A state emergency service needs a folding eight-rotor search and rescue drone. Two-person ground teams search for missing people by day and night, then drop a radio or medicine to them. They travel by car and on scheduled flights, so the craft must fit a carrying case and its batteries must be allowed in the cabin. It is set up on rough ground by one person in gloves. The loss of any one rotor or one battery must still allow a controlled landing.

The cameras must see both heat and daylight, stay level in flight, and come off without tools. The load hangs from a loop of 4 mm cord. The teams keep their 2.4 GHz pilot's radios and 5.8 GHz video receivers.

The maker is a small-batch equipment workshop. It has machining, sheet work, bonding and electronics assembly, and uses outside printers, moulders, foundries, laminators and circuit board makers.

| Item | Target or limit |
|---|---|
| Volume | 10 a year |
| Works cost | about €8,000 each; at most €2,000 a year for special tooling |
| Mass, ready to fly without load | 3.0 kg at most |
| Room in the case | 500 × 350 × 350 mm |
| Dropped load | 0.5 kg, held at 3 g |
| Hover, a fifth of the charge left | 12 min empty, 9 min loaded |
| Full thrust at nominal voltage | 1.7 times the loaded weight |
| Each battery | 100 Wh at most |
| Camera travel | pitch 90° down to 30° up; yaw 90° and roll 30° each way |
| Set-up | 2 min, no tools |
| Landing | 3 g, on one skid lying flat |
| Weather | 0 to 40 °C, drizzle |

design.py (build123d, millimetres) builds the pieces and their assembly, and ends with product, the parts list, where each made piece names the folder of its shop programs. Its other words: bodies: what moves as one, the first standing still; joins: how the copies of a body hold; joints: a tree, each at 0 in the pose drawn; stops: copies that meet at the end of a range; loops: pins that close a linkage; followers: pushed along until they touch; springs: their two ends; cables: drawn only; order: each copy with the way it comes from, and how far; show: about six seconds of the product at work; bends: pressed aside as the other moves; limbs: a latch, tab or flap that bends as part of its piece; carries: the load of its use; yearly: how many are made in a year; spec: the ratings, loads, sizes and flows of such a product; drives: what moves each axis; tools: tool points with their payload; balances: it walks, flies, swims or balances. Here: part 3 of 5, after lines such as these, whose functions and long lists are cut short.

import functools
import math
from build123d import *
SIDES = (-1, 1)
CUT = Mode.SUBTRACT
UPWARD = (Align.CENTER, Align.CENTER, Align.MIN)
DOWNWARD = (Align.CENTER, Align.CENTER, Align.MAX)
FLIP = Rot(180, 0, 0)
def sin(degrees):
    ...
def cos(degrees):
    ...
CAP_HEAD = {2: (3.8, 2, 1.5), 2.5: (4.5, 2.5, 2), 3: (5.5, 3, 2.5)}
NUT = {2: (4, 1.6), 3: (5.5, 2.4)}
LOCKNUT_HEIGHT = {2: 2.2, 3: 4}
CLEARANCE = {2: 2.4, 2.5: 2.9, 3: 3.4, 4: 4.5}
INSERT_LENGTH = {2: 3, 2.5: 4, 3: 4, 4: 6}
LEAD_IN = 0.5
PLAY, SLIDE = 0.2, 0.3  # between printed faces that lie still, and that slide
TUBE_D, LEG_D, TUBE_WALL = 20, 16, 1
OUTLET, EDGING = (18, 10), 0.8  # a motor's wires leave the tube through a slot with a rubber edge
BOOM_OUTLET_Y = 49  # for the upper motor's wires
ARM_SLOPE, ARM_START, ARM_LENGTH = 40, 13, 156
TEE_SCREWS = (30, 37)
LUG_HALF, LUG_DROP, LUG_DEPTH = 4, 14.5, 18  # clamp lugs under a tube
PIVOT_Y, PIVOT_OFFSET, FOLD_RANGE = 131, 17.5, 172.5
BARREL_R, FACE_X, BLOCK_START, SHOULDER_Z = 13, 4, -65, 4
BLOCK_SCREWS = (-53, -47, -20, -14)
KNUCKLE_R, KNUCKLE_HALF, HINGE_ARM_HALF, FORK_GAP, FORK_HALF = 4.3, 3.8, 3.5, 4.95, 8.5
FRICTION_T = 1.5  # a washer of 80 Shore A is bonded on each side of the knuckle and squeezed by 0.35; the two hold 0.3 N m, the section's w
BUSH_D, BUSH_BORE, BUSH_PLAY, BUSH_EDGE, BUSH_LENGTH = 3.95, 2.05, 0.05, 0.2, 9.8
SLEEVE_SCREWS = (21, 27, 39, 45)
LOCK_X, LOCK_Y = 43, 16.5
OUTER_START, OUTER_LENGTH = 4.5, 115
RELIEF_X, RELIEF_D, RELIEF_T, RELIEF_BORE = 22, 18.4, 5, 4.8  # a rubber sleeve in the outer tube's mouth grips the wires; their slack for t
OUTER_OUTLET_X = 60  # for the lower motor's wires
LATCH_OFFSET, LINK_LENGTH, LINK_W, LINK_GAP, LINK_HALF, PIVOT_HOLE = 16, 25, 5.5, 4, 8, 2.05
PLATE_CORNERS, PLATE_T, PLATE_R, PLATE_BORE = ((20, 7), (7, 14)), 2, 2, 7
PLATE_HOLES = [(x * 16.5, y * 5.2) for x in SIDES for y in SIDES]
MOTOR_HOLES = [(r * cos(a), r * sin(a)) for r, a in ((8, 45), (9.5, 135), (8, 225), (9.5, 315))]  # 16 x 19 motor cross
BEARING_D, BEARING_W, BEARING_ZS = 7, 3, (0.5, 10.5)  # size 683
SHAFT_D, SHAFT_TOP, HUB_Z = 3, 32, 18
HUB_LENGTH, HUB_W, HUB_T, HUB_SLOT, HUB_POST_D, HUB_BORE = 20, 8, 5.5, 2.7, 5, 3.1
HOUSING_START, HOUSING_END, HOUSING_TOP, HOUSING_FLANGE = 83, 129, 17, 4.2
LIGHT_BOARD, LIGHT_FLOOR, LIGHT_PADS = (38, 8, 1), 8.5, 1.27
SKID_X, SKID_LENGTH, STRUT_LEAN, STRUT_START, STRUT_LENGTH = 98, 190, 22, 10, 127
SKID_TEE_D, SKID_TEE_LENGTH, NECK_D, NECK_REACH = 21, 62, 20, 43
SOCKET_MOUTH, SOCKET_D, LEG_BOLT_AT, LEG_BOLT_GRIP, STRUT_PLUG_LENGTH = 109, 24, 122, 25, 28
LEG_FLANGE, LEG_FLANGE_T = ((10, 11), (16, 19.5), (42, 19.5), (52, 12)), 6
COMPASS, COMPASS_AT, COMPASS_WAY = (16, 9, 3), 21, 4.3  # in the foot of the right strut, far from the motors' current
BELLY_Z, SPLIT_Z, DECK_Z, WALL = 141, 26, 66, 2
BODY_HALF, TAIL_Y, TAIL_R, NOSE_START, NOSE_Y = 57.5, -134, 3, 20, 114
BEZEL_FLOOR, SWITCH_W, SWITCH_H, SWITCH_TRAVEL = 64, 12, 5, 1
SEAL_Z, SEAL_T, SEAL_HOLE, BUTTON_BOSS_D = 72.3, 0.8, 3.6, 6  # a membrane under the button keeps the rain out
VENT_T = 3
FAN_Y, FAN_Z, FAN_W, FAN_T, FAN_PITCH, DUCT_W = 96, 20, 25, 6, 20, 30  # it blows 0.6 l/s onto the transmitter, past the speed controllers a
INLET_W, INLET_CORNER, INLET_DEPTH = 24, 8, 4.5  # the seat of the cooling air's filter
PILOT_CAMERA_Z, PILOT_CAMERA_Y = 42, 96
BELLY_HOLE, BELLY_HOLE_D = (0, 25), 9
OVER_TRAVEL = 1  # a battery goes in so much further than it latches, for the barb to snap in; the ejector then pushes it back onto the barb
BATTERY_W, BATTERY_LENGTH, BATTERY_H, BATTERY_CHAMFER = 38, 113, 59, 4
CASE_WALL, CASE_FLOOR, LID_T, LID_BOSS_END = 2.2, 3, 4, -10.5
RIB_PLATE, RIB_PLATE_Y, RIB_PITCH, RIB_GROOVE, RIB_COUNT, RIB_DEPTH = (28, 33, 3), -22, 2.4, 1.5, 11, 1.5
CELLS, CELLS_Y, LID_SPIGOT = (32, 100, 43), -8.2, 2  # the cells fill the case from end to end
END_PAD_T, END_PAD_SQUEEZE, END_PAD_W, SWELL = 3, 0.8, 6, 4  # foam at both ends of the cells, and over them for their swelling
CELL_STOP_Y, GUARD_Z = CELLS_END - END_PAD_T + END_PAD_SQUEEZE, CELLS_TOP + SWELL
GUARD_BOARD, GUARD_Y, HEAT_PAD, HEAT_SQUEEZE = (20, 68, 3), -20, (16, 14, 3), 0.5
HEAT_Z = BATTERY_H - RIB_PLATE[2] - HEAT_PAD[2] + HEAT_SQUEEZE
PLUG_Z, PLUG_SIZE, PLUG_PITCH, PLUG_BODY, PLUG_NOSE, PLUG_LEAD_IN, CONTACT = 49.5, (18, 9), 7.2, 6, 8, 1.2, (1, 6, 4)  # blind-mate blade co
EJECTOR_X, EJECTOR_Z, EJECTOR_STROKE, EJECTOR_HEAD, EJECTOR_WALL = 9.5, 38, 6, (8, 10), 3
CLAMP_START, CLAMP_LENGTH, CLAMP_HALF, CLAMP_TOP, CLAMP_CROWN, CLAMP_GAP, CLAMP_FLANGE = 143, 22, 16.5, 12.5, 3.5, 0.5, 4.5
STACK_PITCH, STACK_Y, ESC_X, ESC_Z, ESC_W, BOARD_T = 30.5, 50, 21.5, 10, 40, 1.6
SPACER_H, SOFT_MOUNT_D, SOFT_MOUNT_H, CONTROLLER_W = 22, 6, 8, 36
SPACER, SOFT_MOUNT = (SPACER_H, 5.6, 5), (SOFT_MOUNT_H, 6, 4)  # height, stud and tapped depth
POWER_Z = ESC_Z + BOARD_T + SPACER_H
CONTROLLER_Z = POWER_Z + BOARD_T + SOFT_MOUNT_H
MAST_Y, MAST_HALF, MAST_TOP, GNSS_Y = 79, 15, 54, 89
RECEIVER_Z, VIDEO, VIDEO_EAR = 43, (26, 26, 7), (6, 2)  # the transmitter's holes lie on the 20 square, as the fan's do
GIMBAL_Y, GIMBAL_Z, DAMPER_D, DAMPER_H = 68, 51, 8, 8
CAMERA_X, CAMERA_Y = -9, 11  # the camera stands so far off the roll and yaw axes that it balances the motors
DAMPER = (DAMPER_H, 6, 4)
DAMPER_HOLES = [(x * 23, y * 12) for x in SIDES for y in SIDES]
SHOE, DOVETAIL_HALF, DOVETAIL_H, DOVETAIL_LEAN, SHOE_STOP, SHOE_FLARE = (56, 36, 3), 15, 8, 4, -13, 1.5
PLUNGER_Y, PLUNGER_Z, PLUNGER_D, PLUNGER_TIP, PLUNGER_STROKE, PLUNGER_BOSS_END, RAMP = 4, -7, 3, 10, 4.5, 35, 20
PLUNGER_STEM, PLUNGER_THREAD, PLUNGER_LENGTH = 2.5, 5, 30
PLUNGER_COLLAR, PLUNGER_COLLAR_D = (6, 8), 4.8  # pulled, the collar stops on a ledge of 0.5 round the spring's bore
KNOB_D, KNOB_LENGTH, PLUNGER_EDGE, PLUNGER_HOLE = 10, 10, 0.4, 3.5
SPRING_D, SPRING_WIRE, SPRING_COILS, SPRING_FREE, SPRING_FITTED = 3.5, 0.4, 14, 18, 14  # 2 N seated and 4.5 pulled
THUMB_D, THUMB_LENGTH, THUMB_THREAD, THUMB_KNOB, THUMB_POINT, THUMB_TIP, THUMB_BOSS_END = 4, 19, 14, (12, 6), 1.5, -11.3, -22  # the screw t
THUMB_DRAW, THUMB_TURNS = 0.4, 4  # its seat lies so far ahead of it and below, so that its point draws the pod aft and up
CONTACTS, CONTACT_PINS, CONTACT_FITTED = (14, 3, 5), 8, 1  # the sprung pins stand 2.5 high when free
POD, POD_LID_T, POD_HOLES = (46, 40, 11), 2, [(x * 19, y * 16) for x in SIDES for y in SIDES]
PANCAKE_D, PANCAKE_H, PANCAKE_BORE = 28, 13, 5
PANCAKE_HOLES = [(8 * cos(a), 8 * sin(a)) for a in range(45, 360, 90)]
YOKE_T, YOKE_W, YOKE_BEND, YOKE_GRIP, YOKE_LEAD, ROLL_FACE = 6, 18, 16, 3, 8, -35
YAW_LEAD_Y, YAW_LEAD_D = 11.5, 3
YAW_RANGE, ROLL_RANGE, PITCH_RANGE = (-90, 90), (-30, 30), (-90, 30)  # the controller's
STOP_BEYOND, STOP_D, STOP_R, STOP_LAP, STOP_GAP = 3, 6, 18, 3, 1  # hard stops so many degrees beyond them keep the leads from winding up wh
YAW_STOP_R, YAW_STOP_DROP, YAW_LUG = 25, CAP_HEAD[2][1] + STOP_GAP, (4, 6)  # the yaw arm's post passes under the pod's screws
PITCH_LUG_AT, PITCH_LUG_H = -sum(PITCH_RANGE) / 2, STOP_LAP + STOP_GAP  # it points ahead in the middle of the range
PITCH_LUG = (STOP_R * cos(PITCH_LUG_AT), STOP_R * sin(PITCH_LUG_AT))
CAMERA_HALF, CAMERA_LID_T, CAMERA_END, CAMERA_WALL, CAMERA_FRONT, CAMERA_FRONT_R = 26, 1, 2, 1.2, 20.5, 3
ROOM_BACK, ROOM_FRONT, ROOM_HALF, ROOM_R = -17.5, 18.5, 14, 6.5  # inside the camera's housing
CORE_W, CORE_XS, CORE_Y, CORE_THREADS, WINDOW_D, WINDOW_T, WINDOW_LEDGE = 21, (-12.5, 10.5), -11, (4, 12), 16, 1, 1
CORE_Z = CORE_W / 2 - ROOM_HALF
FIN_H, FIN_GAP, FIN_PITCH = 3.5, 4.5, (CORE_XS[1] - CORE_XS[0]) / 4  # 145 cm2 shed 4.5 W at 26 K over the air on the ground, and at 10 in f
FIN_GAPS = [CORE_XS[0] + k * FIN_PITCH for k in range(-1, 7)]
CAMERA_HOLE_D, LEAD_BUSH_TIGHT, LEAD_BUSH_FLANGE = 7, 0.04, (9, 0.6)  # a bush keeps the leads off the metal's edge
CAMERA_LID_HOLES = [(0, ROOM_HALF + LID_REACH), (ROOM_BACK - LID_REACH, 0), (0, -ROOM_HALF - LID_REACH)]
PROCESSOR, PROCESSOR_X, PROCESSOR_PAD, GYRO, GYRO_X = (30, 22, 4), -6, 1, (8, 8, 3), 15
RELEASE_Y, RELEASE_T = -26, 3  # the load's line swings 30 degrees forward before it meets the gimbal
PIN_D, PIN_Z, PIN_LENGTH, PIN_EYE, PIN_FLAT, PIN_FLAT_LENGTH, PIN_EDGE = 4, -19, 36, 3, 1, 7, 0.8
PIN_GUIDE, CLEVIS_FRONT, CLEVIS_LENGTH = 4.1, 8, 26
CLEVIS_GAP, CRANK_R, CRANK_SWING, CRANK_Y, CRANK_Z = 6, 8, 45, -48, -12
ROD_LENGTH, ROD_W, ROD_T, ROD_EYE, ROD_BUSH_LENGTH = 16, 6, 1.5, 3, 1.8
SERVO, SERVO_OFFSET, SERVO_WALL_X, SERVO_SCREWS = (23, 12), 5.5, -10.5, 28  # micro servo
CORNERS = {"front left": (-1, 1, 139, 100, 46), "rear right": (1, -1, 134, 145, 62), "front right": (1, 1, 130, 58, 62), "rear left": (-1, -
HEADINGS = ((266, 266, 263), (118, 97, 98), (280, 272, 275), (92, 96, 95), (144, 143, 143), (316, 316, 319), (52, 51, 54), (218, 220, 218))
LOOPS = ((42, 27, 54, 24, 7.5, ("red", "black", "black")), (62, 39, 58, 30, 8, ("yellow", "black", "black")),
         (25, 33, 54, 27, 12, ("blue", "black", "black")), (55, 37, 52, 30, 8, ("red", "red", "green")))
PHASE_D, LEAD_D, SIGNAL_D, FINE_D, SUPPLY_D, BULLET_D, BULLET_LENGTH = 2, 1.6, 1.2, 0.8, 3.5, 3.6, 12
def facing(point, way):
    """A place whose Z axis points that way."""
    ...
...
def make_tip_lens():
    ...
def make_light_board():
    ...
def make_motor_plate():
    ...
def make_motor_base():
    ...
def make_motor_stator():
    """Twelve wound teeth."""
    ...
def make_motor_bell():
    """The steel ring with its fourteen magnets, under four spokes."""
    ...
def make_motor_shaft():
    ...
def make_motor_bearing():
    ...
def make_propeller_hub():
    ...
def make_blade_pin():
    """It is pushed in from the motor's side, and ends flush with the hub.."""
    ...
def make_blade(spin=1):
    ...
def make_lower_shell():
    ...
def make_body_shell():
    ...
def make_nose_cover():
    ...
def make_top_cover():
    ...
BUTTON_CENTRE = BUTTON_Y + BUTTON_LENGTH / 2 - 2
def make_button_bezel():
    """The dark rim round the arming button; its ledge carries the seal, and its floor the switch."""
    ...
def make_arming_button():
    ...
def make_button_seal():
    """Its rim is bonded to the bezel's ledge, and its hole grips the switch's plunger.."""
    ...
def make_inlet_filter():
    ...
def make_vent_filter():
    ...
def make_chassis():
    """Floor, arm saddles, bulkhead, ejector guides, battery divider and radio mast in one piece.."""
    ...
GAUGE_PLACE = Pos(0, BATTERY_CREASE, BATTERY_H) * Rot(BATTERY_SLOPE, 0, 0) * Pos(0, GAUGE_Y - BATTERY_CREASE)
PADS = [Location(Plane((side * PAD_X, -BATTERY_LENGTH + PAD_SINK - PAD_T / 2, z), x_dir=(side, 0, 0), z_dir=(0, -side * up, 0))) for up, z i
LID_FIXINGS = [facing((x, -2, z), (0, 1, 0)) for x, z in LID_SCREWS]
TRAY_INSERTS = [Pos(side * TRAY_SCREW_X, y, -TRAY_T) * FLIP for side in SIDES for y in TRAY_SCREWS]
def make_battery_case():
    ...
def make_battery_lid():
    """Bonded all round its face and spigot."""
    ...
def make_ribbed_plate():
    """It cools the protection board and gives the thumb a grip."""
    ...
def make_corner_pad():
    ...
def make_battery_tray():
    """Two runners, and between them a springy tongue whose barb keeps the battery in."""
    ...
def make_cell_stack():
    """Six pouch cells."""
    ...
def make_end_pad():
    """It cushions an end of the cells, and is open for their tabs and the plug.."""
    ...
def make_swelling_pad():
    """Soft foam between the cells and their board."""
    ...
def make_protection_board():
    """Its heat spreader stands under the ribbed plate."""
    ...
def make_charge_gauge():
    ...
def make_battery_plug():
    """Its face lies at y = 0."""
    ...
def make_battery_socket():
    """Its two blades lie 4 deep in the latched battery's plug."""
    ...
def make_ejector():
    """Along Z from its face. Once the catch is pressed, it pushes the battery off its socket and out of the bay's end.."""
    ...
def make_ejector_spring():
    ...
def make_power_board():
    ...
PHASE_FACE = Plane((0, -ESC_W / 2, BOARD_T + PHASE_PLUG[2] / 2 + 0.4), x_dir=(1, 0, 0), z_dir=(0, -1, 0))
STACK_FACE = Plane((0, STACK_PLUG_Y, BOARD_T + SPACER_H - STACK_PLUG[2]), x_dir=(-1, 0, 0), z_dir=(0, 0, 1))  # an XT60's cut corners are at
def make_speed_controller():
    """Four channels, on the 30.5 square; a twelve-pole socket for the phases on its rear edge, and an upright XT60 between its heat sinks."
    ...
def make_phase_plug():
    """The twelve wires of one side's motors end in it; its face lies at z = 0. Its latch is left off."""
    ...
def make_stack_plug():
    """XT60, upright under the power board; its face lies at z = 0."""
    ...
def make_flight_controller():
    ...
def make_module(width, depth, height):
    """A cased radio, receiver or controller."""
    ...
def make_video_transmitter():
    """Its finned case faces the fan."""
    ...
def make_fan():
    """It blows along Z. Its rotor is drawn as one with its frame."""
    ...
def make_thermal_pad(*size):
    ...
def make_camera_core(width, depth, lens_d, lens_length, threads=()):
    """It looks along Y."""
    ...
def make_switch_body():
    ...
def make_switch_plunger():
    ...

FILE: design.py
# ---------------------------------------------------------------- gimbal and quick release


def dovetail(y, slack=0.0, flare=0.0):
    """Clamped, the pod's right flank lies on the shoe's; the slot's slack is on the left and above."""
    top, foot = -SHOE[2] - SLIDE, DOVETAIL_HALF - DOVETAIL_LEAN
    right = [(foot + flare, POD_TOP), (DOVETAIL_HALF + flare, top), (DOVETAIL_HALF + flare, top + slack / 2 + flare)]
    right = right if slack else [right[0], (DOVETAIL_HALF + flare, top + flare)]
    with BuildSketch(Plane.XZ.offset(-y)) as section:
        Polygon(*right, *((-x - slack, z) for x, z in right[::-1]), align=None)
    return section.sketch


SPRING_SEAT = PLUNGER_TIP + PLUNGER_COLLAR[1] + SPRING_FITTED
THUMB_INSERT = facing((THUMB_BOSS_END, PLUNGER_Y, PLUNGER_Z), (-1, 0, 0))


def make_gimbal_shoe():
    """The plunger goes in from the left, through the hole that then takes the thumb screw's insert."""
    width, length, thickness = SHOE
    bore = lambda x: (x, PLUNGER_Y, PLUNGER_Z)
    with BuildPart() as shoe:
        with BuildSketch():
            RectangleRounded(width, length, 5)
        extrude(amount=-thickness)
        slab((-19, 19), (-length / 2, length / 2), (POD_TOP, -thickness))
        slab((THUMB_BOSS_END, PLUNGER_BOSS_END), (PLUNGER_Y - 4.5, PLUNGER_Y + 4.5), (POD_TOP, 0))
        extrude(dovetail(length / 2, 2 * SLIDE), amount=length / 2 - SHOE_STOP, mode=CUT)
        loft([dovetail(length / 2 - 2 * SHOE_FLARE, 2 * SLIDE), dovetail(length / 2, 2 * SLIDE, SHOE_FLARE)], ruled=True, mode=CUT)
        rod(THUMB_D + 1, bore(THUMB_BOSS_END), bore(0), CUT)
        rod(PLUNGER_COLLAR_D + SLIDE, bore(0), bore(PLUNGER_TIP + PLUNGER_COLLAR[1] + PLUNGER_STROKE), CUT)
        rod(SPRING_D + SLIDE, bore(0), bore(SPRING_SEAT), CUT)
        rod(PLUNGER_STEM + SLIDE, bore(0), bore(PLUNGER_BOSS_END), CUT)
        with Locations((0, SHOE_STOP, PLUNGER_Z)):
            Box(CONTACTS[0] + PLAY, length, CONTACTS[1] + PLAY, mode=CUT)
        holes([Pos(x, y) for x, y in DAMPER_HOLES], CLEARANCE[3], thickness)
    return shoe.part


def make_gimbal_socket():
    """Along Z from its pins' tips, which the pod has pressed in."""
    width, height, depth = CONTACTS
    with BuildPart() as part:
        slab((-width / 2, width / 2), (-height / 2, height / 2), (CONTACT_FITTED, depth))
        with GridLocations(1.6, 0, CONTACT_PINS, 1):
            Cylinder(0.5, CONTACT_FITTED, align=UPWARD)
    return part.part


def make_thumb_screw():
    """Along Z from its point; the knob is knurled."""
    with BuildPart() as part:
        Cylinder(THUMB_D / 2, THUMB_LENGTH, align=UPWARD)
        chamfer(part.edges().filter_by(GeomType.CIRCLE).sort_by(Axis.Z)[0], THUMB_POINT)
        rod(THUMB_KNOB[0], (0, 0, THUMB_LENGTH), (0, 0, THUMB_LENGTH + THUMB_KNOB[1]))
        chamfer(rims(part, THUMB_KNOB[0] / 2), LEAD_IN)
    return part.part


def make_plunger():
    """Along Z from its tip."""
    with BuildPart() as plunger:
        Cylinder(PLUNGER_STEM / 2, PLUNGER_LENGTH, align=UPWARD)
        Cylinder(PLUNGER_D / 2, PLUNGER_COLLAR[0], align=UPWARD)
        chamfer([plunger.edges().filter_by(GeomType.CIRCLE).sort_by(Axis.Z)[end] for end in (0, -1)], PLUNGER_EDGE)
        rod(PLUNGER_COLLAR_D, (0, 0, PLUNGER_COLLAR[0]), (0, 0, PLUNGER_COLLAR[1]))
    return plunger.part


def make_plunger_knob():
    with BuildPart() as knob:
        Cylinder(KNOB_D / 2, KNOB_LENGTH, align=UPWARD)
        chamfer(knob.edges().filter_by(GeomType.CIRCLE), LEAD_IN)
        Hole(PLUNGER_STEM / 2)
    return knob.part


def make_plunger_spring():
    with BuildPart() as spring:
        Cylinder(SPRING_D / 2, SPRING_FITTED, align=UPWARD)
        Hole(SPRING_D / 2 - SPRING_WIRE)
    return spring.part


POD_SCREWS = [Pos(x, y) * FLIP for x, y in POD_HOLES]


def make_gimbal_pod():
    """It slides into the shoe and holds the gimbal's controller."""
    width, length, height = POD
    bottom = POD_TOP - height
    with BuildPart() as pod:
        with BuildSketch(Plane.XY.offset(POD_TOP)):
            RectangleRounded(width, length, 4)
        extrude(amount=-height)
        chamfer(pod.faces().sort_by(Axis.Z)[-1].edges(), 1)
        loft([dovetail(SHOE_STOP, flare=-SHOE_FLARE), dovetail(SHOE_STOP + 2 * SHOE_FLARE), dovetail(SHOE[1] / 2)], ruled=True)
        with BuildSketch(Plane.XY.offset(POD_TOP)):  # the ramp that lifts the plunger
            foot, rise = PLUNGER_TIP - LEAD_IN, DOVETAIL_HALF + 1 - PLUNGER_TIP + LEAD_IN
            Polygon((foot, SHOE_STOP), (foot + rise, SHOE_STOP), (foot + rise, SHOE_STOP + rise * cos(RAMP) / sin(RAMP)), align=None)
        extrude(amount=DOVETAIL_H + 1, mode=CUT)
        apex = THUMB_TIP + THUMB_D / 2 - THUMB_POINT + THUMB_DRAW * math.sqrt(2)
        with Locations(facing((apex, PLUNGER_Y + THUMB_DRAW, PLUNGER_Z - THUMB_DRAW), (1, 0, 0))):  # the thumb screw's seat
            Cone(3, 0, 3, align=DOWNWARD, mode=CUT)
            holes([Pos(0, 0, -3)], 6, 3)
        with BuildSketch(Plane.XY.offset(bottom)):
            RectangleRounded(width - 2 * WALL, length - 2 * WALL, 2)
            with Locations(*POD_HOLES):
                RectangleRounded(7, 7, 3, mode=CUT)
        extrude(amount=height - WALL, mode=CUT)
        rod(PLUNGER_HOLE, (PLUNGER_TIP - 0.5, PLUNGER_Y, PLUNGER_Z), (DOVETAIL_HALF + 1, PLUNGER_Y, PLUNGER_Z), CUT)
        with Locations((0, SHOE_STOP, PLUNGER_Z)):
            Box(CONTACTS[0] + PLAY, 2 * CONTACTS[2], CONTACTS[1] + PLAY, mode=CUT)
        slab((-4, 4), (SHOE_STOP + CONTACTS[2], 4), (bottom, PLUNGER_Z + 1.6), CUT)
        insert_holes([Pos(0, 0, bottom) * screw for screw in POD_SCREWS], 2)
        face, flank = STOP_D / 2 - YAW_STOP_R * cos(YAW_RANGE[1] + STOP_BEYOND), width / 2 + SLIDE
        for side in SIDES:  # the yaw stop's lugs reach down past the lid
            ys, outside = (face, face + YAW_LUG[1]), side * (flank + YAW_LUG[0])
            slab((side * width / 2, outside), ys, (bottom, bottom + YAW_LUG[1]))
            slab((side * flank, outside), ys, (bottom, bottom - POD_LID_T - YAW_STOP_DROP - STOP_LAP))
    return pod.part


def make_pod_lid():
    with BuildPart() as lid:
        with BuildSketch():
            RectangleRounded(*POD[:2], 4)
        extrude(amount=POD_LID_T)
        Hole(PANCAKE_BORE / 2 + 1)
        with Locations(*PANCAKE_HOLES, *POD_HOLES):
            Hole(CLEARANCE[2] / 2)
        with Locations((0, YAW_LEAD_Y)):
            Hole(YAW_LEAD_D / 2)
    return lid.part


def make_gimbal_stator():
    with BuildPart() as stator:
        Cylinder(PANCAKE_D / 2, 4.5, align=UPWARD)
        Cylinder(11, 8, align=UPWARD)
        Hole(PANCAKE_BORE / 2 + 1.02)
        holes([Pos(x, y) * FLIP for x, y in PANCAKE_HOLES], 2, 4)
    return stator.part


def make_gimbal_rotor():
    with BuildPart() as rotor:
        rod(PANCAKE_D, (0, 0, 4.8), (0, 0, PANCAKE_H))
        rod(22.4, (0, 0, 4.8), (0, 0, 8.1), CUT)
        rod(PANCAKE_BORE + 2, (0, 0, 0.5), (0, 0, 9))
        Hole(PANCAKE_BORE / 2)
        holes([Pos(x, y, PANCAKE_H) for x, y in PANCAKE_HOLES], 2, 4)
    return rotor.part


def stator_screws(motor, grip):
    return [motor * Pos(x, y, -grip) * FLIP for x, y in PANCAKE_HOLES]


def rotor_screws(motor, grip):
    return [motor * Pos(x, y, PANCAKE_H + grip) for x, y in PANCAKE_HOLES]


def yoke_plane(carried_by, carries):
    """The plane of an arm, about the point where its two motors' axes cross, and how far from there its two faces lie."""
    face, axis = (carried_by * Pos(0, 0, PANCAKE_H)).position, Plane(carries).z_dir
    centre = carries.position + axis * (face - carries.position).dot(axis)
    first, second = face - centre, carries.position - centre
    return Plane(centre, x_dir=second, z_dir=second.cross(first)), first.length, second.length


def yoke(carried_by, carries, middle, stop_angle, stop_length):
    """A bent arm from one gimbal motor's rotor to the next one's stator. Two posts beside that motor, one to each side of the middle, stop what it turns."""
    first, second = carried_by * Pos(0, 0, PANCAKE_H), carries * FLIP
    plane, height, reach = yoke_plane(carried_by, carries)
    with BuildPart() as arm:
        with BuildSketch(plane) as side:
            Polygon((0, height - YOKE_T), (reach, height - YOKE_T), (reach, 0), (reach + YOKE_T, 0), (reach + YOKE_T, height), (0, height), align=None)
            for corner, radius in (((reach, height - YOKE_T), YOKE_BEND - YOKE_T), ((reach + YOKE_T, height), YOKE_BEND)):
                fillet(side.vertices().sort_by_distance((*corner, 0))[0], radius)
        extrude(amount=YOKE_W / 2, both=True)
        with Locations(first, second):
            Cylinder(PANCAKE_D / 2, YOKE_T, align=UPWARD)
        seat = Location(Plane(carries.position, x_dir=middle, z_dir=Plane(carries).z_dir))
        with Locations(*(seat * Rot(0, 0, side * stop_angle) for side in SIDES)):
            slab((0, STOP_R), (-STOP_D / 2, STOP_D / 2), (-YOKE_T, 0))
            rod(STOP_D, (STOP_R, 0, -YOKE_T), (STOP_R, 0, stop_length))
        holes([place * Pos(0, 0, YOKE_T) for place in (first, second)], PANCAKE_BORE + 2, YOKE_T)
        rod(4.5, *(plane.from_local_coords((x, height - YOKE_LEAD)) for x in (reach - YOKE_BEND, reach + YOKE_T)), CUT)  # for the leads
        screws = rotor_screws(carried_by, YOKE_GRIP) + stator_screws(carries, YOKE_GRIP)
        holes(screws, CLEARANCE[2], YOKE_GRIP)
        holes(screws, 4.4, 0, YOKE_T - YOKE_GRIP)
    return arm.part


def make_yaw_arm():
    """Its lower posts meet the roll arm's flanks, and its upper post the pod's lugs."""
    stop_angle = ROLL_RANGE[1] + STOP_BEYOND + math.degrees(math.asin((YOKE_W + STOP_D) / 2 / STOP_R))
    y = -CAMERA_Y - YAW_STOP_R
    with BuildPart() as arm:
        add(yoke(PANCAKES[0], PANCAKES[1], (1, 0, 0), stop_angle, PANCAKE_H + STOP_LAP))
        rod(STOP_D, (0, y, YAW_FACE - YOKE_T / 2), (0, y, YAW_FACE + PANCAKE_H - YAW_STOP_DROP))
    return arm.part


def make_roll_arm():
    """Its posts meet the lug on the camera's housing."""
    stop_angle = PITCH_LUG_AT + PITCH_RANGE[1] + STOP_BEYOND + 2 * math.degrees(math.asin(STOP_D / 2 / STOP_R))
    return yoke(PANCAKES[1], PANCAKES[2], (0, 1, 0), stop_angle, PANCAKE_H - STOP_GAP)


def camera_outline(x, fins=0.0):
    """The housing's section, between its fins or through one; its front is plain."""
    wall = CAMERA_WALL + fins
    with BuildSketch(Plane.YZ.offset(x)) as outline:
        with Locations((CAMERA_FRONT, 0)):
            Rectangle(CAMERA_FRONT - ROOM_BACK + wall, 2 * (ROOM_HALF + wall), align=(Align.MAX, Align.CENTER))
        fillet(outline.vertices().group_by(Axis.X)[0], ROOM_R + wall)
        fillet(outline.vertices().group_by(Axis.X)[-1], CAMERA_FRONT_R)
    return outline.sketch


def camera_room(x):
    with BuildSketch(Plane.YZ.offset(x)) as room:
        with Locations(((ROOM_BACK + ROOM_FRONT) / 2, 0)):
            RectangleRounded(ROOM_FRONT - ROOM_BACK, 2 * ROOM_HALF, ROOM_R)
    return room.sketch


CAMERA_MOUTH, CAMERA_COLLAR = CAMERA_LID_T - CAMERA_HALF, FIN_GAPS[0] - FIN_GAP / 2
CAMERA_SCREWS = [facing((-CAMERA_HALF, y, z), (-1, 0, 0)) for y, z in CAMERA_LID_HOLES]
CORE_SCREWS = [Pos(x, CORE_Y + y, -ROOM_HALF - CAMERA_WALL) * FLIP for x in CORE_XS for y in CORE_THREADS]
WINDOWS = [facing((x, CAMERA_FRONT, CORE_Z), (0, 1, 0)) for x in CORE_XS]
PITCH_SCREWS = rotor_screws(PITCH_MOTOR, CAMERA_END)
LEAD_BUSH = PITCH_MOTOR * Pos(0, 0, PANCAKE_H + CAMERA_END)


def make_camera_housing():
    """It is the heat sink: both cameras are screwed to its floor on thermal paste, and their processor lies on a pad under its roof."""
    with BuildPart() as housing:
        extrude(camera_outline(CAMERA_MOUTH, FIN_H), amount=CAMERA_HALF - CAMERA_MOUTH)
        for x in FIN_GAPS:
            extrude(camera_outline(x, FIN_H), amount=FIN_GAP / 2, both=True, mode=CUT)
        extrude(camera_outline(CAMERA_MOUTH), amount=CAMERA_HALF - CAMERA_MOUTH)
        extrude(camera_room(CAMERA_MOUTH), amount=CAMERA_HALF - CAMERA_END - CAMERA_MOUTH, mode=CUT)
        rod(STOP_D, (CAMERA_HALF, *PITCH_LUG), (CAMERA_HALF + PITCH_LUG_H, *PITCH_LUG))  # the pitch stop's lug
        holes(CAMERA_SCREWS, 2, CAMERA_HALF + CAMERA_COLLAR)
        holes(WINDOWS, WINDOW_D + 0.1, WINDOW_T)
        holes(WINDOWS, WINDOW_D - 2 * WINDOW_LEDGE, ROOM_R)
        holes(CORE_SCREWS, CLEARANCE[2], CAMERA_WALL)
        holes(PITCH_SCREWS, CLEARANCE[2], CAMERA_END)
        holes([LEAD_BUSH], CAMERA_HOLE_D, CAMERA_END)
    return housing.part


def make_camera_lid():
    """It lies flat, with the camera's Y along its X."""
    with BuildPart() as lid:
        extrude(Plane.YZ.to_local_coords(camera_outline(0, FIN_H)), amount=CAMERA_LID_T)
        with Locations(*CAMERA_LID_HOLES):
            Hole(CLEARANCE[2] / 2)
    return lid.part


# ---------------------------------------------------------------- load release


def make_release_housing():
    """The clevis, the pin's guide and the servo's wall hang from one plate."""
    servo_y, screws = CRANK_Y - SERVO_OFFSET, [Pos(0, -RELEASE_Y) * screw for screw in RELEASE_SCREWS]
    with BuildPart() as housing:
        with BuildSketch() as plate:
            back = screws[1].position.Y - 4
            Polygon((9, CLEVIS_FRONT + 1), (-9, CLEVIS_FRONT + 1), (-17, 0), (-17, back), (17, back), (17, 0), align=None)
            fillet(plate.vertices(), 3)
        extrude(amount=-RELEASE_T)
        with BuildSketch(Plane.XZ.offset(-CLEVIS_FRONT)):
            with Locations((0, PIN_Z)):
                Circle(6)
                Rectangle(12, -PIN_Z, align=(Align.CENTER, Align.MIN))
        extrude(amount=CLEVIS_LENGTH)
        slab((-7, 7), (-CLEVIS_GAP / 2, CLEVIS_GAP / 2), (PIN_Z - 7, PIN_Z + 10), CUT)
        slab((SERVO_WALL_X, SERVO_WALL_X + 4), (servo_y - 18, servo_y + 18), (CRANK_Z - 9, 0))
        slab((SERVO_WALL_X, SERVO_WALL_X + 4), (servo_y - SERVO[0] / 2 - PLAY, servo_y + SERVO[0] / 2 + PLAY), (CRANK_Z - 9, CRANK_Z + SERVO[1] / 2 + PLAY), CUT)
        slab((6, 8), (servo_y - 15, -18), (PIN_Z + 12, 0))
        rod(PIN_GUIDE, (0, CLEVIS_FRONT, PIN_Z), (0, CLEVIS_FRONT - CLEVIS_LENGTH, PIN_Z), CUT)
        holes(screws, CLEARANCE[2], RELEASE_T)
        insert_holes(under(SERVO_FIXINGS, 2), 2)
    return housing.part


def make_release_pin():
    """Along Z from its eye's end; the link lies on its flat."""
    with BuildPart() as pin:
        Cylinder(PIN_D / 2, PIN_LENGTH, align=UPWARD)
        chamfer(pin.edges().filter_by(GeomType.CIRCLE).sort_by(Axis.Z)[-1], PIN_EDGE)
        slab((PIN_FLAT, PIN_D), (-PIN_D, PIN_D), (0, PIN_FLAT_LENGTH), CUT)
        rod(2, (-PIN_D, 0, PIN_EYE), (PIN_D, 0, PIN_EYE), CUT)
    return pin.part


def make_release_link():
    with BuildPart() as link:
        with BuildSketch():
            SlotCenterPoint((ROD_LENGTH / 2, 0), (ROD_LENGTH, 0), ROD_W)
        extrude(amount=ROD_T)
        with Locations((0, 0), (ROD_LENGTH, 0)):
            Hole(ROD_EYE / 2)
    return link.part


def make_link_bush():
    return bush(ROD_EYE - BUSH_PLAY, ROD_BUSH_LENGTH)


def make_servo_case():
    """Its shaft lies on the X axis."""
    length, width = SERVO
    with BuildPart() as case:
        slab((SERVO_WALL_X - 18, SERVO_WALL_X + 4.5), (-SERVO_OFFSET - length / 2, -SERVO_OFFSET + length / 2), (-width / 2, width / 2))
        slab((SERVO_WALL_X - 2, SERVO_WALL_X), (-SERVO_OFFSET - 16.5, -SERVO_OFFSET + 16.5), (-width / 2, width / 2))
        rod(11.6, (SERVO_WALL_X, 0, 0), (-2.5, 0, 0))
        rod(4.84, (-7, 0, 0), (0, 0, 0), CUT)
        holes([Pos(0, -CRANK_Y, -CRANK_Z) * screw for screw in SERVO_FIXINGS], 2.2, 2)
    return case.part


def make_servo_horn():
    """The output shaft with its arm, which points down."""
    with BuildPart() as horn:
        with BuildSketch(Plane.YZ.offset(PIN_FLAT)):
            Circle(3.5)
            SlotCenterPoint((0, -CRANK_R / 2), (0, -CRANK_R), 5)
        extrude(amount=-3)
        rod(4.8, (-6.95, 0, 0), (0, 0, 0))
        rod(2, (-3, 0, -CRANK_R), (3, 0, -CRANK_R), CUT)
    return horn.part


# ---------------------------------------------------------------- standard parts


def screw(d, length, head_d, head_h, key, edge):
    with BuildPart() as part:
        Cylinder(head_d / 2, head_h, align=UPWARD)
        chamfer(part.edges().filter_by(GeomType.CIRCLE).sort_by(Axis.Z)[-1], edge)
        Cylinder(d / 2, length, align=DOWNWARD)
        with BuildSketch(Plane.XY.offset(head_h)):
            RegularPolygon(key / 2, 6, major_radius=False)
        extrude(amount=-0.55 * head_h, mode=CUT)
    return part.part


@functools.cache
def make_cap_screw(d, length):
    return screw(d, length, *CAP_HEAD[d], d / 12)


@functools.cache
def make_button_screw(length):
    return screw(3, length, 5.7, 1.65, 2, 1.2)


def make_pan_screw(length):
    with BuildPart() as part:
        Cylinder(2, 1.6, align=UPWARD)
        fillet(part.edges().filter_by(GeomType.CIRCLE).sort_by(Axis.Z)[-1], 0.85)
        Cylinder(1, length, align=DOWNWARD)
        with Locations((0, 0, 1.6)):
            for turn in (0, 90):
                Box(2, 0.5, 0.9, rotation=(0, 0, turn), align=DOWNWARD, mode=CUT)
    return part.part


def make_set_screw(d, length):
    with BuildPart() as part:
        Cylinder(d / 2, length, align=DOWNWARD)
        with BuildSketch():
            RegularPolygon(d / 4, 6, major_radius=False)
        extrude(amount=-1.5, mode=CUT)
    return part.part


@functools.cache
def make_nut(d, locking=False):
    flats, height = NUT[d]
    with BuildPart() as part:
        with BuildSketch():
            RegularPolygon(flats / 2, 6, major_radius=False)
        extrude(amount=height)
        if locking:
            Cylinder(0.46 * flats, LOCKNUT_HEIGHT[d], align=UPWARD)
        Hole(d / 2)
    return part.part


@functools.cache
def make_ring(outside, bore, length, align=UPWARD):
    """Washers, inserts and windows."""
    with BuildPart() as part:
        Cylinder(outside / 2, length, align=align)
        if bore:
            Hole(bore / 2)
    return part.part


def make_insert(d):
    return make_ring(d + 1, d, INSERT_LENGTH[d], DOWNWARD)


def make_stud_post(d, height, stud, depth, sides=0):
    """An M3 spacer or rubber mount: a stud below, a tapped hole above."""
    with BuildPart() as part:
        with BuildSketch():
            RegularPolygon(d / 2, sides, major_radius=False) if sides else Circle(d / 2)
        extrude(amount=height)
        Cylinder(1.5, stud, align=DOWNWARD)
        holes([Pos(0, 0, height)], 3, depth)
    return part.part


def make_bullet():
    """A mated pair of bullet connectors in their sleeves, along Z."""
    with BuildPart() as part:
        Cylinder(BULLET_D / 2, BULLET_LENGTH)
        chamfer(part.edges().filter_by(GeomType.CIRCLE), 0.6)
        with Locations((0, 0, 1)):
            Cylinder(BULLET_D / 2 + 0.2, 1.2)
    return part.part


def make_cable_tie():
    with BuildPart() as part:
        Cylinder(4.3, 2.5)
        with Locations((0, 5.2)):
            Box(4.2, 3.4, 3.6)
        Hole(3.5)
    return part.part


def make_grommet():
    with BuildPart() as part:
        rod(BELLY_HOLE_D, (0, 0, 0), (0, 0, WALL))
        for z in (-1, WALL):
            rod(BELLY_HOLE_D + 1.6, (0, 0, z), (0, 0, z + 1))
        Hole(BELLY_HOLE_D / 2 - 1)
    return part.part


def make_lead_bush():
    """Its flange stands on z = 0.."""
    with BuildPart() as part:
        Cylinder((CAMERA_HOLE_D + LEAD_BUSH_TIGHT) / 2, CAMERA_END - PLAY, align=DOWNWARD)
        Cylinder(LEAD_BUSH_FLANGE[0] / 2, LEAD_BUSH_FLANGE[1], align=UPWARD)
        Hole(PANCAKE_BORE / 2)
    return part.part


def make_edge_grommet():
    """Channel strip round an outlet in the top of a tube along X.."""
    length, radius = OUTLET[0], TUBE_D / 2
    with BuildPart() as part:
        for grow, outside, inside in ((EDGING, radius + EDGING, radius), (0, radius, radius - TUBE_WALL), (EDGING, radius - TUBE_WALL, radius - TUBE_WALL - EDGING)):
            with BuildPart():
                with BuildSketch():
                    SlotOverall(*(size + 2 * grow for size in OUTLET))
                    SlotOverall(*(size - 2 * EDGING for size in OUTLET), mode=CUT)
                extrude(amount=TUBE_D)
                rod(2 * outside, (-length, 0, 0), (length, 0, 0), Mode.INTERSECT)
                rod(2 * inside, (-length, 0, 0), (length, 0, 0), CUT)
    return part.part


# ---------------------------------------------------------------- where the small parts sit


def within(frames, places):
    return [frame * place for frame in frames for place in places]


def nuts(screws, grip):
    return [place * FLIP for place in under(screws, grip)]


def lying(place):
    """Turns a part that is drawn along Z to lie along the place's X."""
    return place * Rot(0, 90, 0)


TEE_BOLTS = [arm * screw for arm, side in zip(ARMS, SIDES) for screw in clamp_screws(TEE_SCREWS, -side)]
BLOCK_BOLTS = [hinge * screw for hinge, hand in zip(HINGES, HANDS) for screw in clamp_screws(BLOCK_SCREWS, hand)]
SLEEVE_BOLTS = [section * screw for section, hand in zip(SECTIONS, HANDS) for screw in clamp_screws(SLEEVE_SCREWS, hand)]
HOUSING_BOLTS = [section * screw for section, pose in zip(SECTIONS, CORNERS.values()) for screw in housing_screws(pose[0])]
PIVOT_BOLTS, LINK_BOLTS, LEVER_BOLTS = (within(frames, [Pos(0, 0, z)]) for frames, z in ((PIVOTS, FORK_HALF), (LINKS, LINK_HALF), (LEVERS, LINK_HALF)))
FRICTION_WASHERS = within(PIVOTS, [turn * Pos(0, 0, FORK_GAP - FRICTION_T) for turn in (Location(), FLIP)])
RELIEFS = [lying(section * Pos(RELIEF_X, 0)) for section in SECTIONS]
OUTLETS = [BOOMS[side > 0] * Pos(end * BOOM_OUTLET_Y, 0) for side, end, *_ in CORNERS.values()] + within(SECTIONS, [FLIP * Pos(OUTER_OUTLET_X, 0)])
LOCKS = [section * facing((LOCK_X, hand * LOCK_Y, 0), (0, hand, 0)) for section, hand in zip(SECTIONS, HANDS)]
PLATE_BOLTS = within(MOTORS, [Pos(x, y) for x, y in PLATE_HOLES])

MOTOR_BOLTS = within(SEATS, [Pos(x, y) * FLIP for x, y in MOTOR_HOLES])
BLADE_PINS = [Pos(blade.position) * turn * Pos(0, 0, -HUB_T / 2) for pair, turn in zip(BLADES, 4 * [Location()] + 4 * [FLIP]) for blade in pair]
BELLS = [motor * Rot(0, 0, (headings[0] - motor.orientation.Z) % 90) for motor, headings in zip(MOTORS, HEADINGS)]
SHAFT_WASHERS = within(MOTORS, [Pos(0, 0, HUB_Z + HUB_T)])
LEG_BOLTS = within(LEGS, [Pos(LEG_BOLT_AT, 0, LEG_BOLT_GRIP / 2)])
COLLARS = [lying(leg * place) for leg in LEGS for place in (Pos(NECK_REACH, 0), Pos(SOCKET_MOUTH, 0) * Rot(0, 0, 180))]
LID_BOLTS = within(BATTERIES, LID_FIXINGS)
POWER_BOLTS = within(SPACERS, [Pos(0, 0, SPACER_H + BOARD_T)])
CONTROLLER_BOLTS = within(SOFT_MOUNTS, [Pos(0, 0, SOFT_MOUNT_H + BOARD_T)])
SHOE_BOLTS = within(DAMPERS, [Pos(0, 0, DAMPER_H + SHOE[2])])
POD_BOLTS = within([POD_LID], POD_SCREWS)
YAW_BOLTS = stator_screws(GIMBAL * PANCAKES[0], POD_LID_T)
GIMBAL_BOLTS = within([GIMBAL], [screw for first, second in zip(PANCAKES, PANCAKES[1:]) for screw in rotor_screws(first, YOKE_GRIP) + stator_screws(second, YOKE_GRIP)])
PROCESSOR_SEAT = CAMERA * Pos(PROCESSOR_X, 0, ROOM_HALF) * FLIP
ROD_BOLTS = within(ROD_EYES, [Pos(0, 0, ROD_BUSH_LENGTH)])
PLUNGER = lying(GIMBAL_SHOE * Pos(PLUNGER_TIP, PLUNGER_Y, PLUNGER_Z))
THUMB = GIMBAL_SHOE * facing((THUMB_TIP, PLUNGER_Y, PLUNGER_Z), (-1, 0, 0))
DOWELS = within(CLAMPS, [Pos(CLAMP_LENGTH / 2, 0, CLAMP_TOP) * FLIP])
SOCKET_MOUNTS = under(SOCKET_SCREWS, SOCKET_GRIP + SOFT_MOUNT_H)
EJECTOR_NUTS = under(EJECTORS, -EJECTOR_SEAT - EJECTOR_WALL - EJECTOR_STROKE)
END_PADS = [Pos(0, y, CASE_FLOOR) * Rot(90, 0, 0) for y in (-LID_T - LID_SPIGOT, CELL_STOP_Y + END_PAD_T)]
SERVO_PLACE = RELEASE * Pos(0, CRANK_Y, CRANK_Z)
SWITCH = BODY * Pos(0, BUTTON_CENTRE, BEZEL_FLOOR + WALL)

# Each motor's three leads end in bullet connectors beside its seat
UPPER_BULLET_X, LOWER_BULLET_X, BULLET_R = -70, 73, 16.4
BULLET_TURNS = (-17, 0, 17)
BULLETS = [[lying(hinge * Rot(hand * 15 + turn, 0, 0) * Pos(UPPER_BULLET_X, 0, BULLET_R)) for turn in BULLET_TURNS] for hinge, hand in zip(HINGES, HANDS)]
BULLETS += [[lying(section * FLIP * Rot(turn, 0, 0) * Pos(LOWER_BULLET_X, 0, BULLET_R)) for turn in BULLET_TURNS] for section in SECTIONS]


def beside_boom(corner, y, droop, radius):
    """A point so far along a boom, so far round from inboard, downward, and so far from its axis."""
    return (HINGES[corner] * Pos(y - PIVOT_Y, -HANDS[corner] * radius * cos(droop), -radius * sin(droop))).position


def tie_place(corner):
    """Z points away from the boom's outlet, X upward."""
    droop, reach, y, *_ = LOOPS[corner]
    centre = beside_boom(corner, y, droop, reach)
    away = centre - beside_boom(corner, BOOM_OUTLET_Y, ARM_SLOPE, BARREL_R)
    return Location(Plane(centre, x_dir=Plane(HINGES[corner]).x_dir.cross(away) * -HANDS[corner], z_dir=away))


TIES = [tie_place(corner) for corner in range(4)]


if __name__ == "__main__":
    main_arm, boom, outer_tube, strut, skid = make_main_arm(), make_boom(), make_outer_tube(), make_strut(), make_skid()
    t_joint, arm_clamp, skid_tee, collar, boom_liner = make_t_joint(), make_arm_clamp(), make_skid_tee(), make_strut_collar(), make_boom_liner()
    arm_collar = make_arm_collar()
    block_a, block_b, sleeve_a, sleeve_b = make_hinge_block(), make_hinge_block_b(), make_hinge_sleeve(), make_hinge_sleeve_b()
    hinge_bush, latch_link, latch_lever = make_hinge_bush(), make_latch_link(), make_latch_lever()
    tip_housing, tip_cap, tip_lens, light_board = make_tip_housing(), make_tip_cap(), make_tip_lens(), make_light_board()
    motor_plate, motor_base, stator, bell, shaft, bearing = make_motor_plate(), make_motor_base(), make_motor_stator(), make_motor_bell(), make_motor_shaft(), make_motor_bearing()
    hub, blade_ccw, blade_cw, bullet, cable_tie, vent_filter = make_propeller_hub(), make_blade(1), make_blade(-1), make_bullet(), make_cable_tie(), make_vent_filter()
    case, lid, ribbed_plate, pad, tray = make_battery_case(), make_battery_lid(), make_ribbed_plate(), make_corner_pad(), make_battery_tray()
    cells, guard, gauge, plug, battery_socket = make_cell_stack(), make_protection_board(), make_charge_gauge(), make_battery_plug(), make_battery_socket()
    speed_controller, gimbal_stator, gimbal_rotor, link_bush = make_speed_controller(), make_gimbal_stator(), make_gimbal_rotor(), make_link_bush()
    pan_screw, lock_screw = make_pan_screw(20), make_set_screw(2.5, 8)
    spacer, soft_mount, damper = make_stud_post(5, *SPACER, sides=6), make_stud_post(SOFT_MOUNT_D, *SOFT_MOUNT), make_stud_post(DAMPER_D, *DAMPER)
    cable_sleeve, edge_grommet, nut_bar, blade_pin = make_cable_sleeve(), make_edge_grommet(), make_nut_bar(), make_blade_pin()
    friction_washer, latch_pad, strut_plug = make_friction_washer(), make_latch_pad(), make_strut_plug()
    ejector, ejector_spring, end_pad, swelling_pad = make_ejector(), make_ejector_spring(), make_end_pad(), make_swelling_pad()
    phase_plug, stack_plug, dowel, thermal_pad = make_phase_plug(), make_stack_plug(), make_arm_dowel(), make_module(*HEAT_PAD)

    assembly = Compound(children=[
        BODY * make_lower_shell(),  # Lower shell-1
        BODY * make_body_shell(),  # Body shell-1
        BODY * make_nose_cover(),  # Nose cover-1
        BODY * make_top_cover(),  # Top cover-1
        BODY * make_chassis(),  # Chassis-1
        BODY * make_button_bezel(),  # Button bezel-1
        BODY * make_arming_button(),  # Arming button-1
        BODY * Pos(0, BUTTON_CENTRE, SEAL_Z) * make_button_seal(),  # Button seal-1
        SWITCH * make_switch_body(),  # Switch body-1
        SWITCH * make_switch_plunger(),  # Switch plunger-1
        *[BODY * Pos(0, TAIL_Y + VENT_T / 2 + 0.3) * Rot(90, 0, 0) * Rot(0, 90 - 90 * side, 0) * vent_filter for side in SIDES],  # Vent filter
        BODY * FAN * Pos(0, 0, -INLET_DEPTH) * make_inlet_filter(),  # Inlet filter-1
        BODY * FAN * make_fan(),  # Fan-1
        *[BODY * place * make_cap_screw(2, 10) for place in FAN_SCREWS],  # Fan screw
        *[BODY * place * make_insert(2) for place in under(FAN_SCREWS, FAN_T)],  # Fan insert
        *[BODY * place * make_cap_screw(2.5, 8) for place in SHELL_SCREWS],  # Shell screw
        *[BODY * place * make_insert(2.5) for place in under(SHELL_SCREWS, 4)],  # Shell insert
        *[BODY * place * make_cap_screw(2, 6) for place in COVER_SCREWS],  # Cover screw
        *[BODY * place * make_insert(2) for place in under(COVER_SCREWS, 3)],  # Cover insert
        *[BODY * place * make_cap_screw(2, 5) for place in NOSE_SCREWS],  # Nose screw
        *[BODY * place * make_insert(2) for place in under(NOSE_SCREWS, 2)],  # Nose insert
        *[BODY * place * arm_clamp for place in CLAMPS],  # Arm clamp
        *[BODY * place * make_cap_screw(2.5, 16) for place in CLAMP_SCREWS],  # Arm screw
        *[BODY * place * nut_bar for place in NUT_BARS],  # Nut bar
        *[BODY * place * dowel for place in DOWELS],  # Arm dowel
        *[place * Pos(ARM_START, 0) * FLIP * main_arm for place in ARMS],  # Main arm
        *[place * arm_collar for place in ARMS],  # Arm collar
        *[place * t_joint for place in ARMS],  # T-joint
        *[place * boom for place in BOOMS],  # Boom
        *[place * boom_liner for place in ARMS],  # Boom liner
        *[place * make_cap_screw(2, 12) for place in TEE_BOLTS],  # Tee screw
        *[place * make_nut(2, True) for place in nuts(TEE_BOLTS, 2 * LUG_HALF)],  # Tee nut
        BODY * make_leg_bridge(),  # Leg bridge-1
        *[BODY * place * make_cap_screw(3, 12) for place in LEG_SCREWS],  # Leg screw
        *[BODY * place * make_insert(3) for place in under(LEG_SCREWS, LEG_FLANGE_T + WALL)],  # Leg insert
        *[place * Pos(STRUT_START, 0) * strut for place in LEGS],  # Strut
        *[lying(place * Pos(STRUT_START + STRUT_LENGTH, 0)) * strut_plug for place in LEGS],  # Strut plug
        *[place * skid_tee for place in LEGS],  # Skid tee
        LEGS[1] * Pos(COMPASS_AT, 0, -COMPASS[2] / 2) * make_module(*COMPASS),  # Compass-1
        *[lying(place) * skid for place in LEGS],  # Skid
        *[place * collar for place in COLLARS],  # Strut collar
        *[place * make_cap_screw(3, 30) for place in LEG_BOLTS],  # Strut screw
        *[place * make_nut(3, True) for place in nuts(LEG_BOLTS, LEG_BOLT_GRIP)],  # Strut nut
        *[place * block_a for place in HINGES[:2]],  # Hinge block A
        *[place * block_b for place in HINGES[2:]],  # Hinge block B
        *[place * make_cap_screw(2, 12) for place in BLOCK_BOLTS],  # Block screw
        *[place * make_nut(2, True) for place in nuts(BLOCK_BOLTS, 2 * LUG_HALF)],  # Block nut
        *[place * sleeve_a for place in SECTIONS[:2]],  # Hinge sleeve A
        *[place * sleeve_b for place in SECTIONS[2:]],  # Hinge sleeve B
        *[place * make_cap_screw(2, 12) for place in SLEEVE_BOLTS],  # Sleeve screw
        *[place * make_nut(2, True) for place in nuts(SLEEVE_BOLTS, 2 * LUG_HALF)],  # Sleeve nut
        *[place * make_insert(2.5) for place in LOCKS],  # Lock insert
        *[place * lock_screw for place in under(LOCKS, 0.2)],  # Lock screw
        *[place * hinge_bush for place in under(PIVOTS, FORK_GAP)],  # Hinge bush
        *[place * friction_washer for place in FRICTION_WASHERS],  # Friction washer
        *[place * pan_screw for place in PIVOT_BOLTS],  # Pivot screw
        *[place * make_nut(2, True) for place in nuts(PIVOT_BOLTS, 2 * FORK_HALF)],  # Pivot nut
        *[place * turn * latch_pad for place, turn in zip(SECTIONS, OUTBOARD)],  # Latch pad
        *[place * turn * latch_link for place, turn in zip(LINKS, OUTBOARD)],  # Latch link
        *[place * pan_screw for place in LINK_BOLTS],  # Link screw
        *[place * make_nut(2, True) for place in nuts(LINK_BOLTS, 2 * LINK_HALF + PLAY)],  # Link nut
        *[place * turn * latch_lever for place, turn in zip(LEVERS, OUTBOARD)],  # Latch lever
        *[place * make_cap_screw(2, 20) for place in LEVER_BOLTS],  # Lever screw
        *[place * make_nut(2, True) for place in nuts(LEVER_BOLTS, 2 * LINK_HALF)],  # Lever nut
        *[place * Pos(OUTER_START, 0) * FLIP * outer_tube for place in SECTIONS],  # Outer tube
        *[place * cable_sleeve for place in RELIEFS],  # Cable sleeve
        *[place * edge_grommet for place in OUTLETS],  # Edge grommet
        *[place * tip_housing for place in SECTIONS],  # Tip housing
        *[place * make_cap_screw(2, 12) for place in HOUSING_BOLTS],  # Housing screw
        *[place * make_nut(2, True) for place in nuts(HOUSING_BOLTS, 2 * HOUSING_FLANGE)],  # Housing nut
        *[place * tip_cap for place in CAPS[::2]],  # Front cap
        *[place * tip_cap for place in CAPS[1::2]],  # Rear cap
        *[place * tip_lens for place in CAPS],  # Tip lens
        *[lying(place * Pos(LIGHT_FLOOR, 0)) * light_board for place in CAPS],  # Light board
        *[place * motor_plate for place in SEATS],  # Motor plate
        *[place * make_cap_screw(2, 5) for place in PLATE_BOLTS],  # Plate screw
        *[place * make_insert(2) for place in under(PLATE_BOLTS, PLATE_T)],  # Plate insert
        *[place * make_button_screw(5) for place in MOTOR_BOLTS],  # Motor screw
        *[place * motor_base for place in MOTORS],  # Motor base
        *[place * stator for place in MOTORS],  # Motor stator
        *[place * Pos(0, 0, z) * bearing for place in MOTORS for z in BEARING_ZS],  # Motor bearing
        *[place * bell for place in BELLS],  # Motor bell
        *[place * shaft for place in MOTORS],  # Motor shaft
        *[place * hub for place in HUBS],  # Propeller hub
        *[place * blade_pin for place in BLADE_PINS],  # Blade pin
        *[place * blade_ccw for pair, spin in zip(BLADES, SPINS) if spin > 0 for place in pair],  # Blade CCW
        *[place * blade_cw for pair, spin in zip(BLADES, SPINS) if spin < 0 for place in pair],  # Blade CW
        *[place * make_ring(7, 3.2, 0.5) for place in SHAFT_WASHERS],  # Shaft washer
        *[place * make_nut(3, True) for place in under(SHAFT_WASHERS, -0.5)],  # Shaft nut
        *[place * bullet for three in BULLETS for place in three],  # Bullet connector
        *[place * cable_tie for place in TIES],  # Cable tie
        BODY * Pos(*BELLY_HOLE) * make_grommet(),  # Grommet-1
        *[place * tray for place in BATTERIES],  # Battery tray
        *[BODY * place * make_cap_screw(2, 5) for place in TRAY_FIXINGS],  # Tray screw
        *[place * make_insert(2) for place in within(BATTERIES, TRAY_INSERTS)],  # Tray insert
        *[place * Pos(0, OVER_TRAVEL, PLUG_Z) * battery_socket for place in BATTERIES],  # Battery socket
        *[BODY * place * soft_mount for place in SOCKET_MOUNTS],  # Socket mount
        *[BODY * place * make_button_screw(5) for place in SOCKET_SCREWS],  # Socket screw
        *[BODY * place * ejector for place in EJECTORS],  # Ejector
        *[BODY * place * ejector_spring for place in under(EJECTORS, -EJECTOR_HEAD[1])],  # Ejector spring
        *[BODY * place * make_nut(3, True) for place in EJECTOR_NUTS],  # Ejector nut
        *[place * case for place in BATTERIES],  # Battery case
        *[place * lid for place in BATTERIES],  # Battery lid
        *[place * make_cap_screw(2, 5) for place in LID_BOLTS],  # Lid screw
        *[place * make_insert(2) for place in under(LID_BOLTS, LID_T - 2)],  # Lid insert
        *[place * Pos(0, RIB_PLATE_Y, BATTERY_H) * ribbed_plate for place in BATTERIES],  # Ribbed plate
        *[place * pad for place in within(BATTERIES, PADS)],  # Corner pad
        *[place * GAUGE_PLACE * gauge for place in BATTERIES],  # Charge gauge
        *[place * Pos(0, CELLS_Y, CASE_FLOOR) * cells for place in BATTERIES],  # Cell stack
        *[place * end_pad for place in within(BATTERIES, END_PADS)],  # End pad
        *[place * Pos(0, GUARD_Y - GUARD_BOARD[1] / 2, GUARD_Z) * swelling_pad for place in BATTERIES],  # Swelling pad
        *[place * Pos(0, GUARD_Y, GUARD_Z) * guard for place in BATTERIES],  # Protection board
        *[place * Pos(0, RIB_PLATE_Y - 5, HEAT_Z) * thermal_pad for place in BATTERIES],  # Thermal pad
        *[place * Pos(0, 0, PLUG_Z) * plug for place in BATTERIES],  # Battery plug
        *[BODY * place * speed_controller for place in ESCS],  # Speed controller
        *[BODY * place * PHASE_FACE.location * phase_plug for place in ESCS],  # Phase plug
        *[BODY * place * STACK_FACE.location * stack_plug for place in ESCS],  # Stack plug
        *[BODY * place * make_button_screw(6) for place in ESC_SCREWS + POWER_BOLTS],  # Board screw
        *[BODY * place * make_insert(3) for place in under(ESC_SCREWS + SPACERS, BOARD_T)],  # Board insert
        *[BODY * place * spacer for place in SPACERS],  # Board spacer
        BODY * Pos(0, STACK_Y, POWER_Z) * make_power_board(),  # Power board-1
        *[BODY * place * soft_mount for place in SOFT_MOUNTS],  # Soft mount
        *[BODY * place * make_nut(3) for place in nuts(SOFT_MOUNTS, BOARD_T)],  # Mount nut
        BODY * Pos(0, STACK_Y, CONTROLLER_Z) * make_flight_controller(),  # Flight controller-1
        *[BODY * place * make_button_screw(5) for place in CONTROLLER_BOLTS],  # Controller screw
        BODY * Pos(0, GNSS_Y, MAST_TOP) * make_module(20, 20, 7),  # Satellite receiver-1
        BODY * TRANSMITTER * make_video_transmitter(),  # Video transmitter-1
        *[BODY * place * make_cap_screw(2, 5) for place in TRANSMITTER_SCREWS],  # Transmitter screw
        *[BODY * place * make_insert(2) for place in under(TRANSMITTER_SCREWS, VIDEO_EAR[1])],  # Transmitter insert
        BODY * Pos(0, MAST_Y, RECEIVER_Z) * Rot(-90, 0, 0) * make_module(20, 12, 4),  # Control receiver-1
        BODY * Pos(0, PILOT_CAMERA_Y, PILOT_CAMERA_Z) * make_camera_core(14, 12, 10, 5),  # Pilot camera-1
        RELEASE * make_release_housing(),  # Release housing-1
        *[BODY * place * make_cap_screw(2, 8) for place in RELEASE_SCREWS],  # Release screw
        SERVO_PLACE * make_servo_case(),  # Servo case-1
        SERVO_PLACE * Rot(CRANK_SWING, 0, 0) * make_servo_horn(),  # Servo horn-1
        *[RELEASE * place * make_cap_screw(2, 5) for place in SERVO_FIXINGS],  # Servo screw
        *[RELEASE * place * make_insert(2) for place in under(SERVO_FIXINGS, 2)],  # Servo insert

        RELEASE * Pos(PIN_JOINT - Vector(0, PIN_EYE, 0)) * Rot(-90, 0, 0) * make_release_pin(),  # Release pin-1
        RELEASE * Location(Plane(CRANK_PIN + Vector(PIN_FLAT + 0.15, 0, 0), x_dir=PIN_JOINT - CRANK_PIN, z_dir=(1, 0, 0))) * make_release_link(),  # Release link-1
        *[RELEASE * place * link_bush for place in ROD_EYES],  # Link bush
        *[RELEASE * place * make_cap_screw(2, 5) for place in ROD_BOLTS],  # Crank screw
        *[BODY * place * damper for place in DAMPERS],  # Gimbal damper
        *[BODY * place * make_insert(3) for place in under(DAMPERS, WALL)],  # Damper insert
        GIMBAL_SHOE * make_gimbal_shoe(),  # Gimbal shoe-1
        *[BODY * place * make_button_screw(6) for place in SHOE_BOLTS],  # Shoe screw
        GIMBAL_SHOE * Pos(0, SHOE_STOP, PLUNGER_Z) * Rot(90, 0, 0) * make_gimbal_socket(),  # Gimbal socket-1
        PLUNGER * make_plunger(),  # Plunger-1
        PLUNGER * Pos(0, 0, PLUNGER_COLLAR[1]) * make_plunger_spring(),  # Plunger spring-1
        PLUNGER * Pos(0, 0, PLUNGER_BOSS_END - PLUNGER_TIP) * make_plunger_knob(),  # Plunger knob-1
        GIMBAL_SHOE * THUMB_INSERT * make_insert(THUMB_D),  # Thumb insert-1
        THUMB * make_thumb_screw(),  # Thumb screw-1
        GIMBAL_SHOE * make_gimbal_pod(),  # Gimbal pod-1
        GIMBAL_SHOE * Pos(0, SHOE_STOP, PLUNGER_Z) * Rot(-90, 0, 0) * make_module(*CONTACTS),  # Gimbal plug-1
        GIMBAL_SHOE * Pos(0, 11, POD_TOP - WALL) * FLIP * make_module(28, 12, 4),  # Gimbal controller-1
        POD_LID * make_pod_lid(),  # Pod lid-1
        *[place * make_cap_screw(2, 5) for place in POD_BOLTS],  # Pod screw
        *[place * make_insert(2) for place in under(POD_BOLTS, POD_LID_T)],  # Pod insert
        *[GIMBAL * place * gimbal_stator for place in PANCAKES],  # Gimbal stator
        *[GIMBAL * place * gimbal_rotor for place in PANCAKES],  # Gimbal rotor
        *[place * make_cap_screw(2, 5) for place in YAW_BOLTS],  # Yaw screw
        *[place * make_cap_screw(2, 6) for place in GIMBAL_BOLTS],  # Gimbal screw
        GIMBAL * make_yaw_arm(),  # Yaw arm-1
        GIMBAL * make_roll_arm(),  # Roll arm-1
        CAMERA * make_camera_housing(),  # Camera housing-1
        CAMERA * LEAD_BUSH * make_lead_bush(),  # Lead bush-1
        *[CAMERA * place * make_cap_screw(2, 5) for place in PITCH_SCREWS],  # Pitch screw
        CAMERA * Plane.YZ.offset(-CAMERA_HALF).location * make_camera_lid(),  # Camera lid-1
        *[CAMERA * place * make_cap_screw(2, 5) for place in CAMERA_SCREWS],  # Camera screw
        CAMERA * Pos(CORE_XS[0], CORE_Y, CORE_Z) * make_camera_core(CORE_W, 17, 13, 11, CORE_THREADS),  # Thermal camera-1
        CAMERA * Pos(CORE_XS[1], CORE_Y, CORE_Z) * make_camera_core(CORE_W, 16, 14, 12, CORE_THREADS),  # Daylight camera-1
        *[CAMERA * place * make_cap_screw(2, 4) for place in CORE_SCREWS],  # Core screw
        PROCESSOR_SEAT * make_thermal_pad(*PROCESSOR[:2], PROCESSOR_PAD),  # Processor pad-1
        PROCESSOR_SEAT * Pos(0, 0, PROCESSOR_PAD) * make_module(*PROCESSOR),  # Video processor-1
        CAMERA * Pos(GYRO_X, ROOM_BACK) * Rot(-90, 0, 0) * make_module(*GYRO),  # Gimbal gyro-1
        CAMERA * WINDOWS[0] * make_ring(WINDOW_D, 0, WINDOW_T, DOWNWARD),  # Thermal window-1
        CAMERA * WINDOWS[1] * make_ring(WINDOW_D, 0, WINDOW_T, DOWNWARD),  # Daylight window-1
    ])
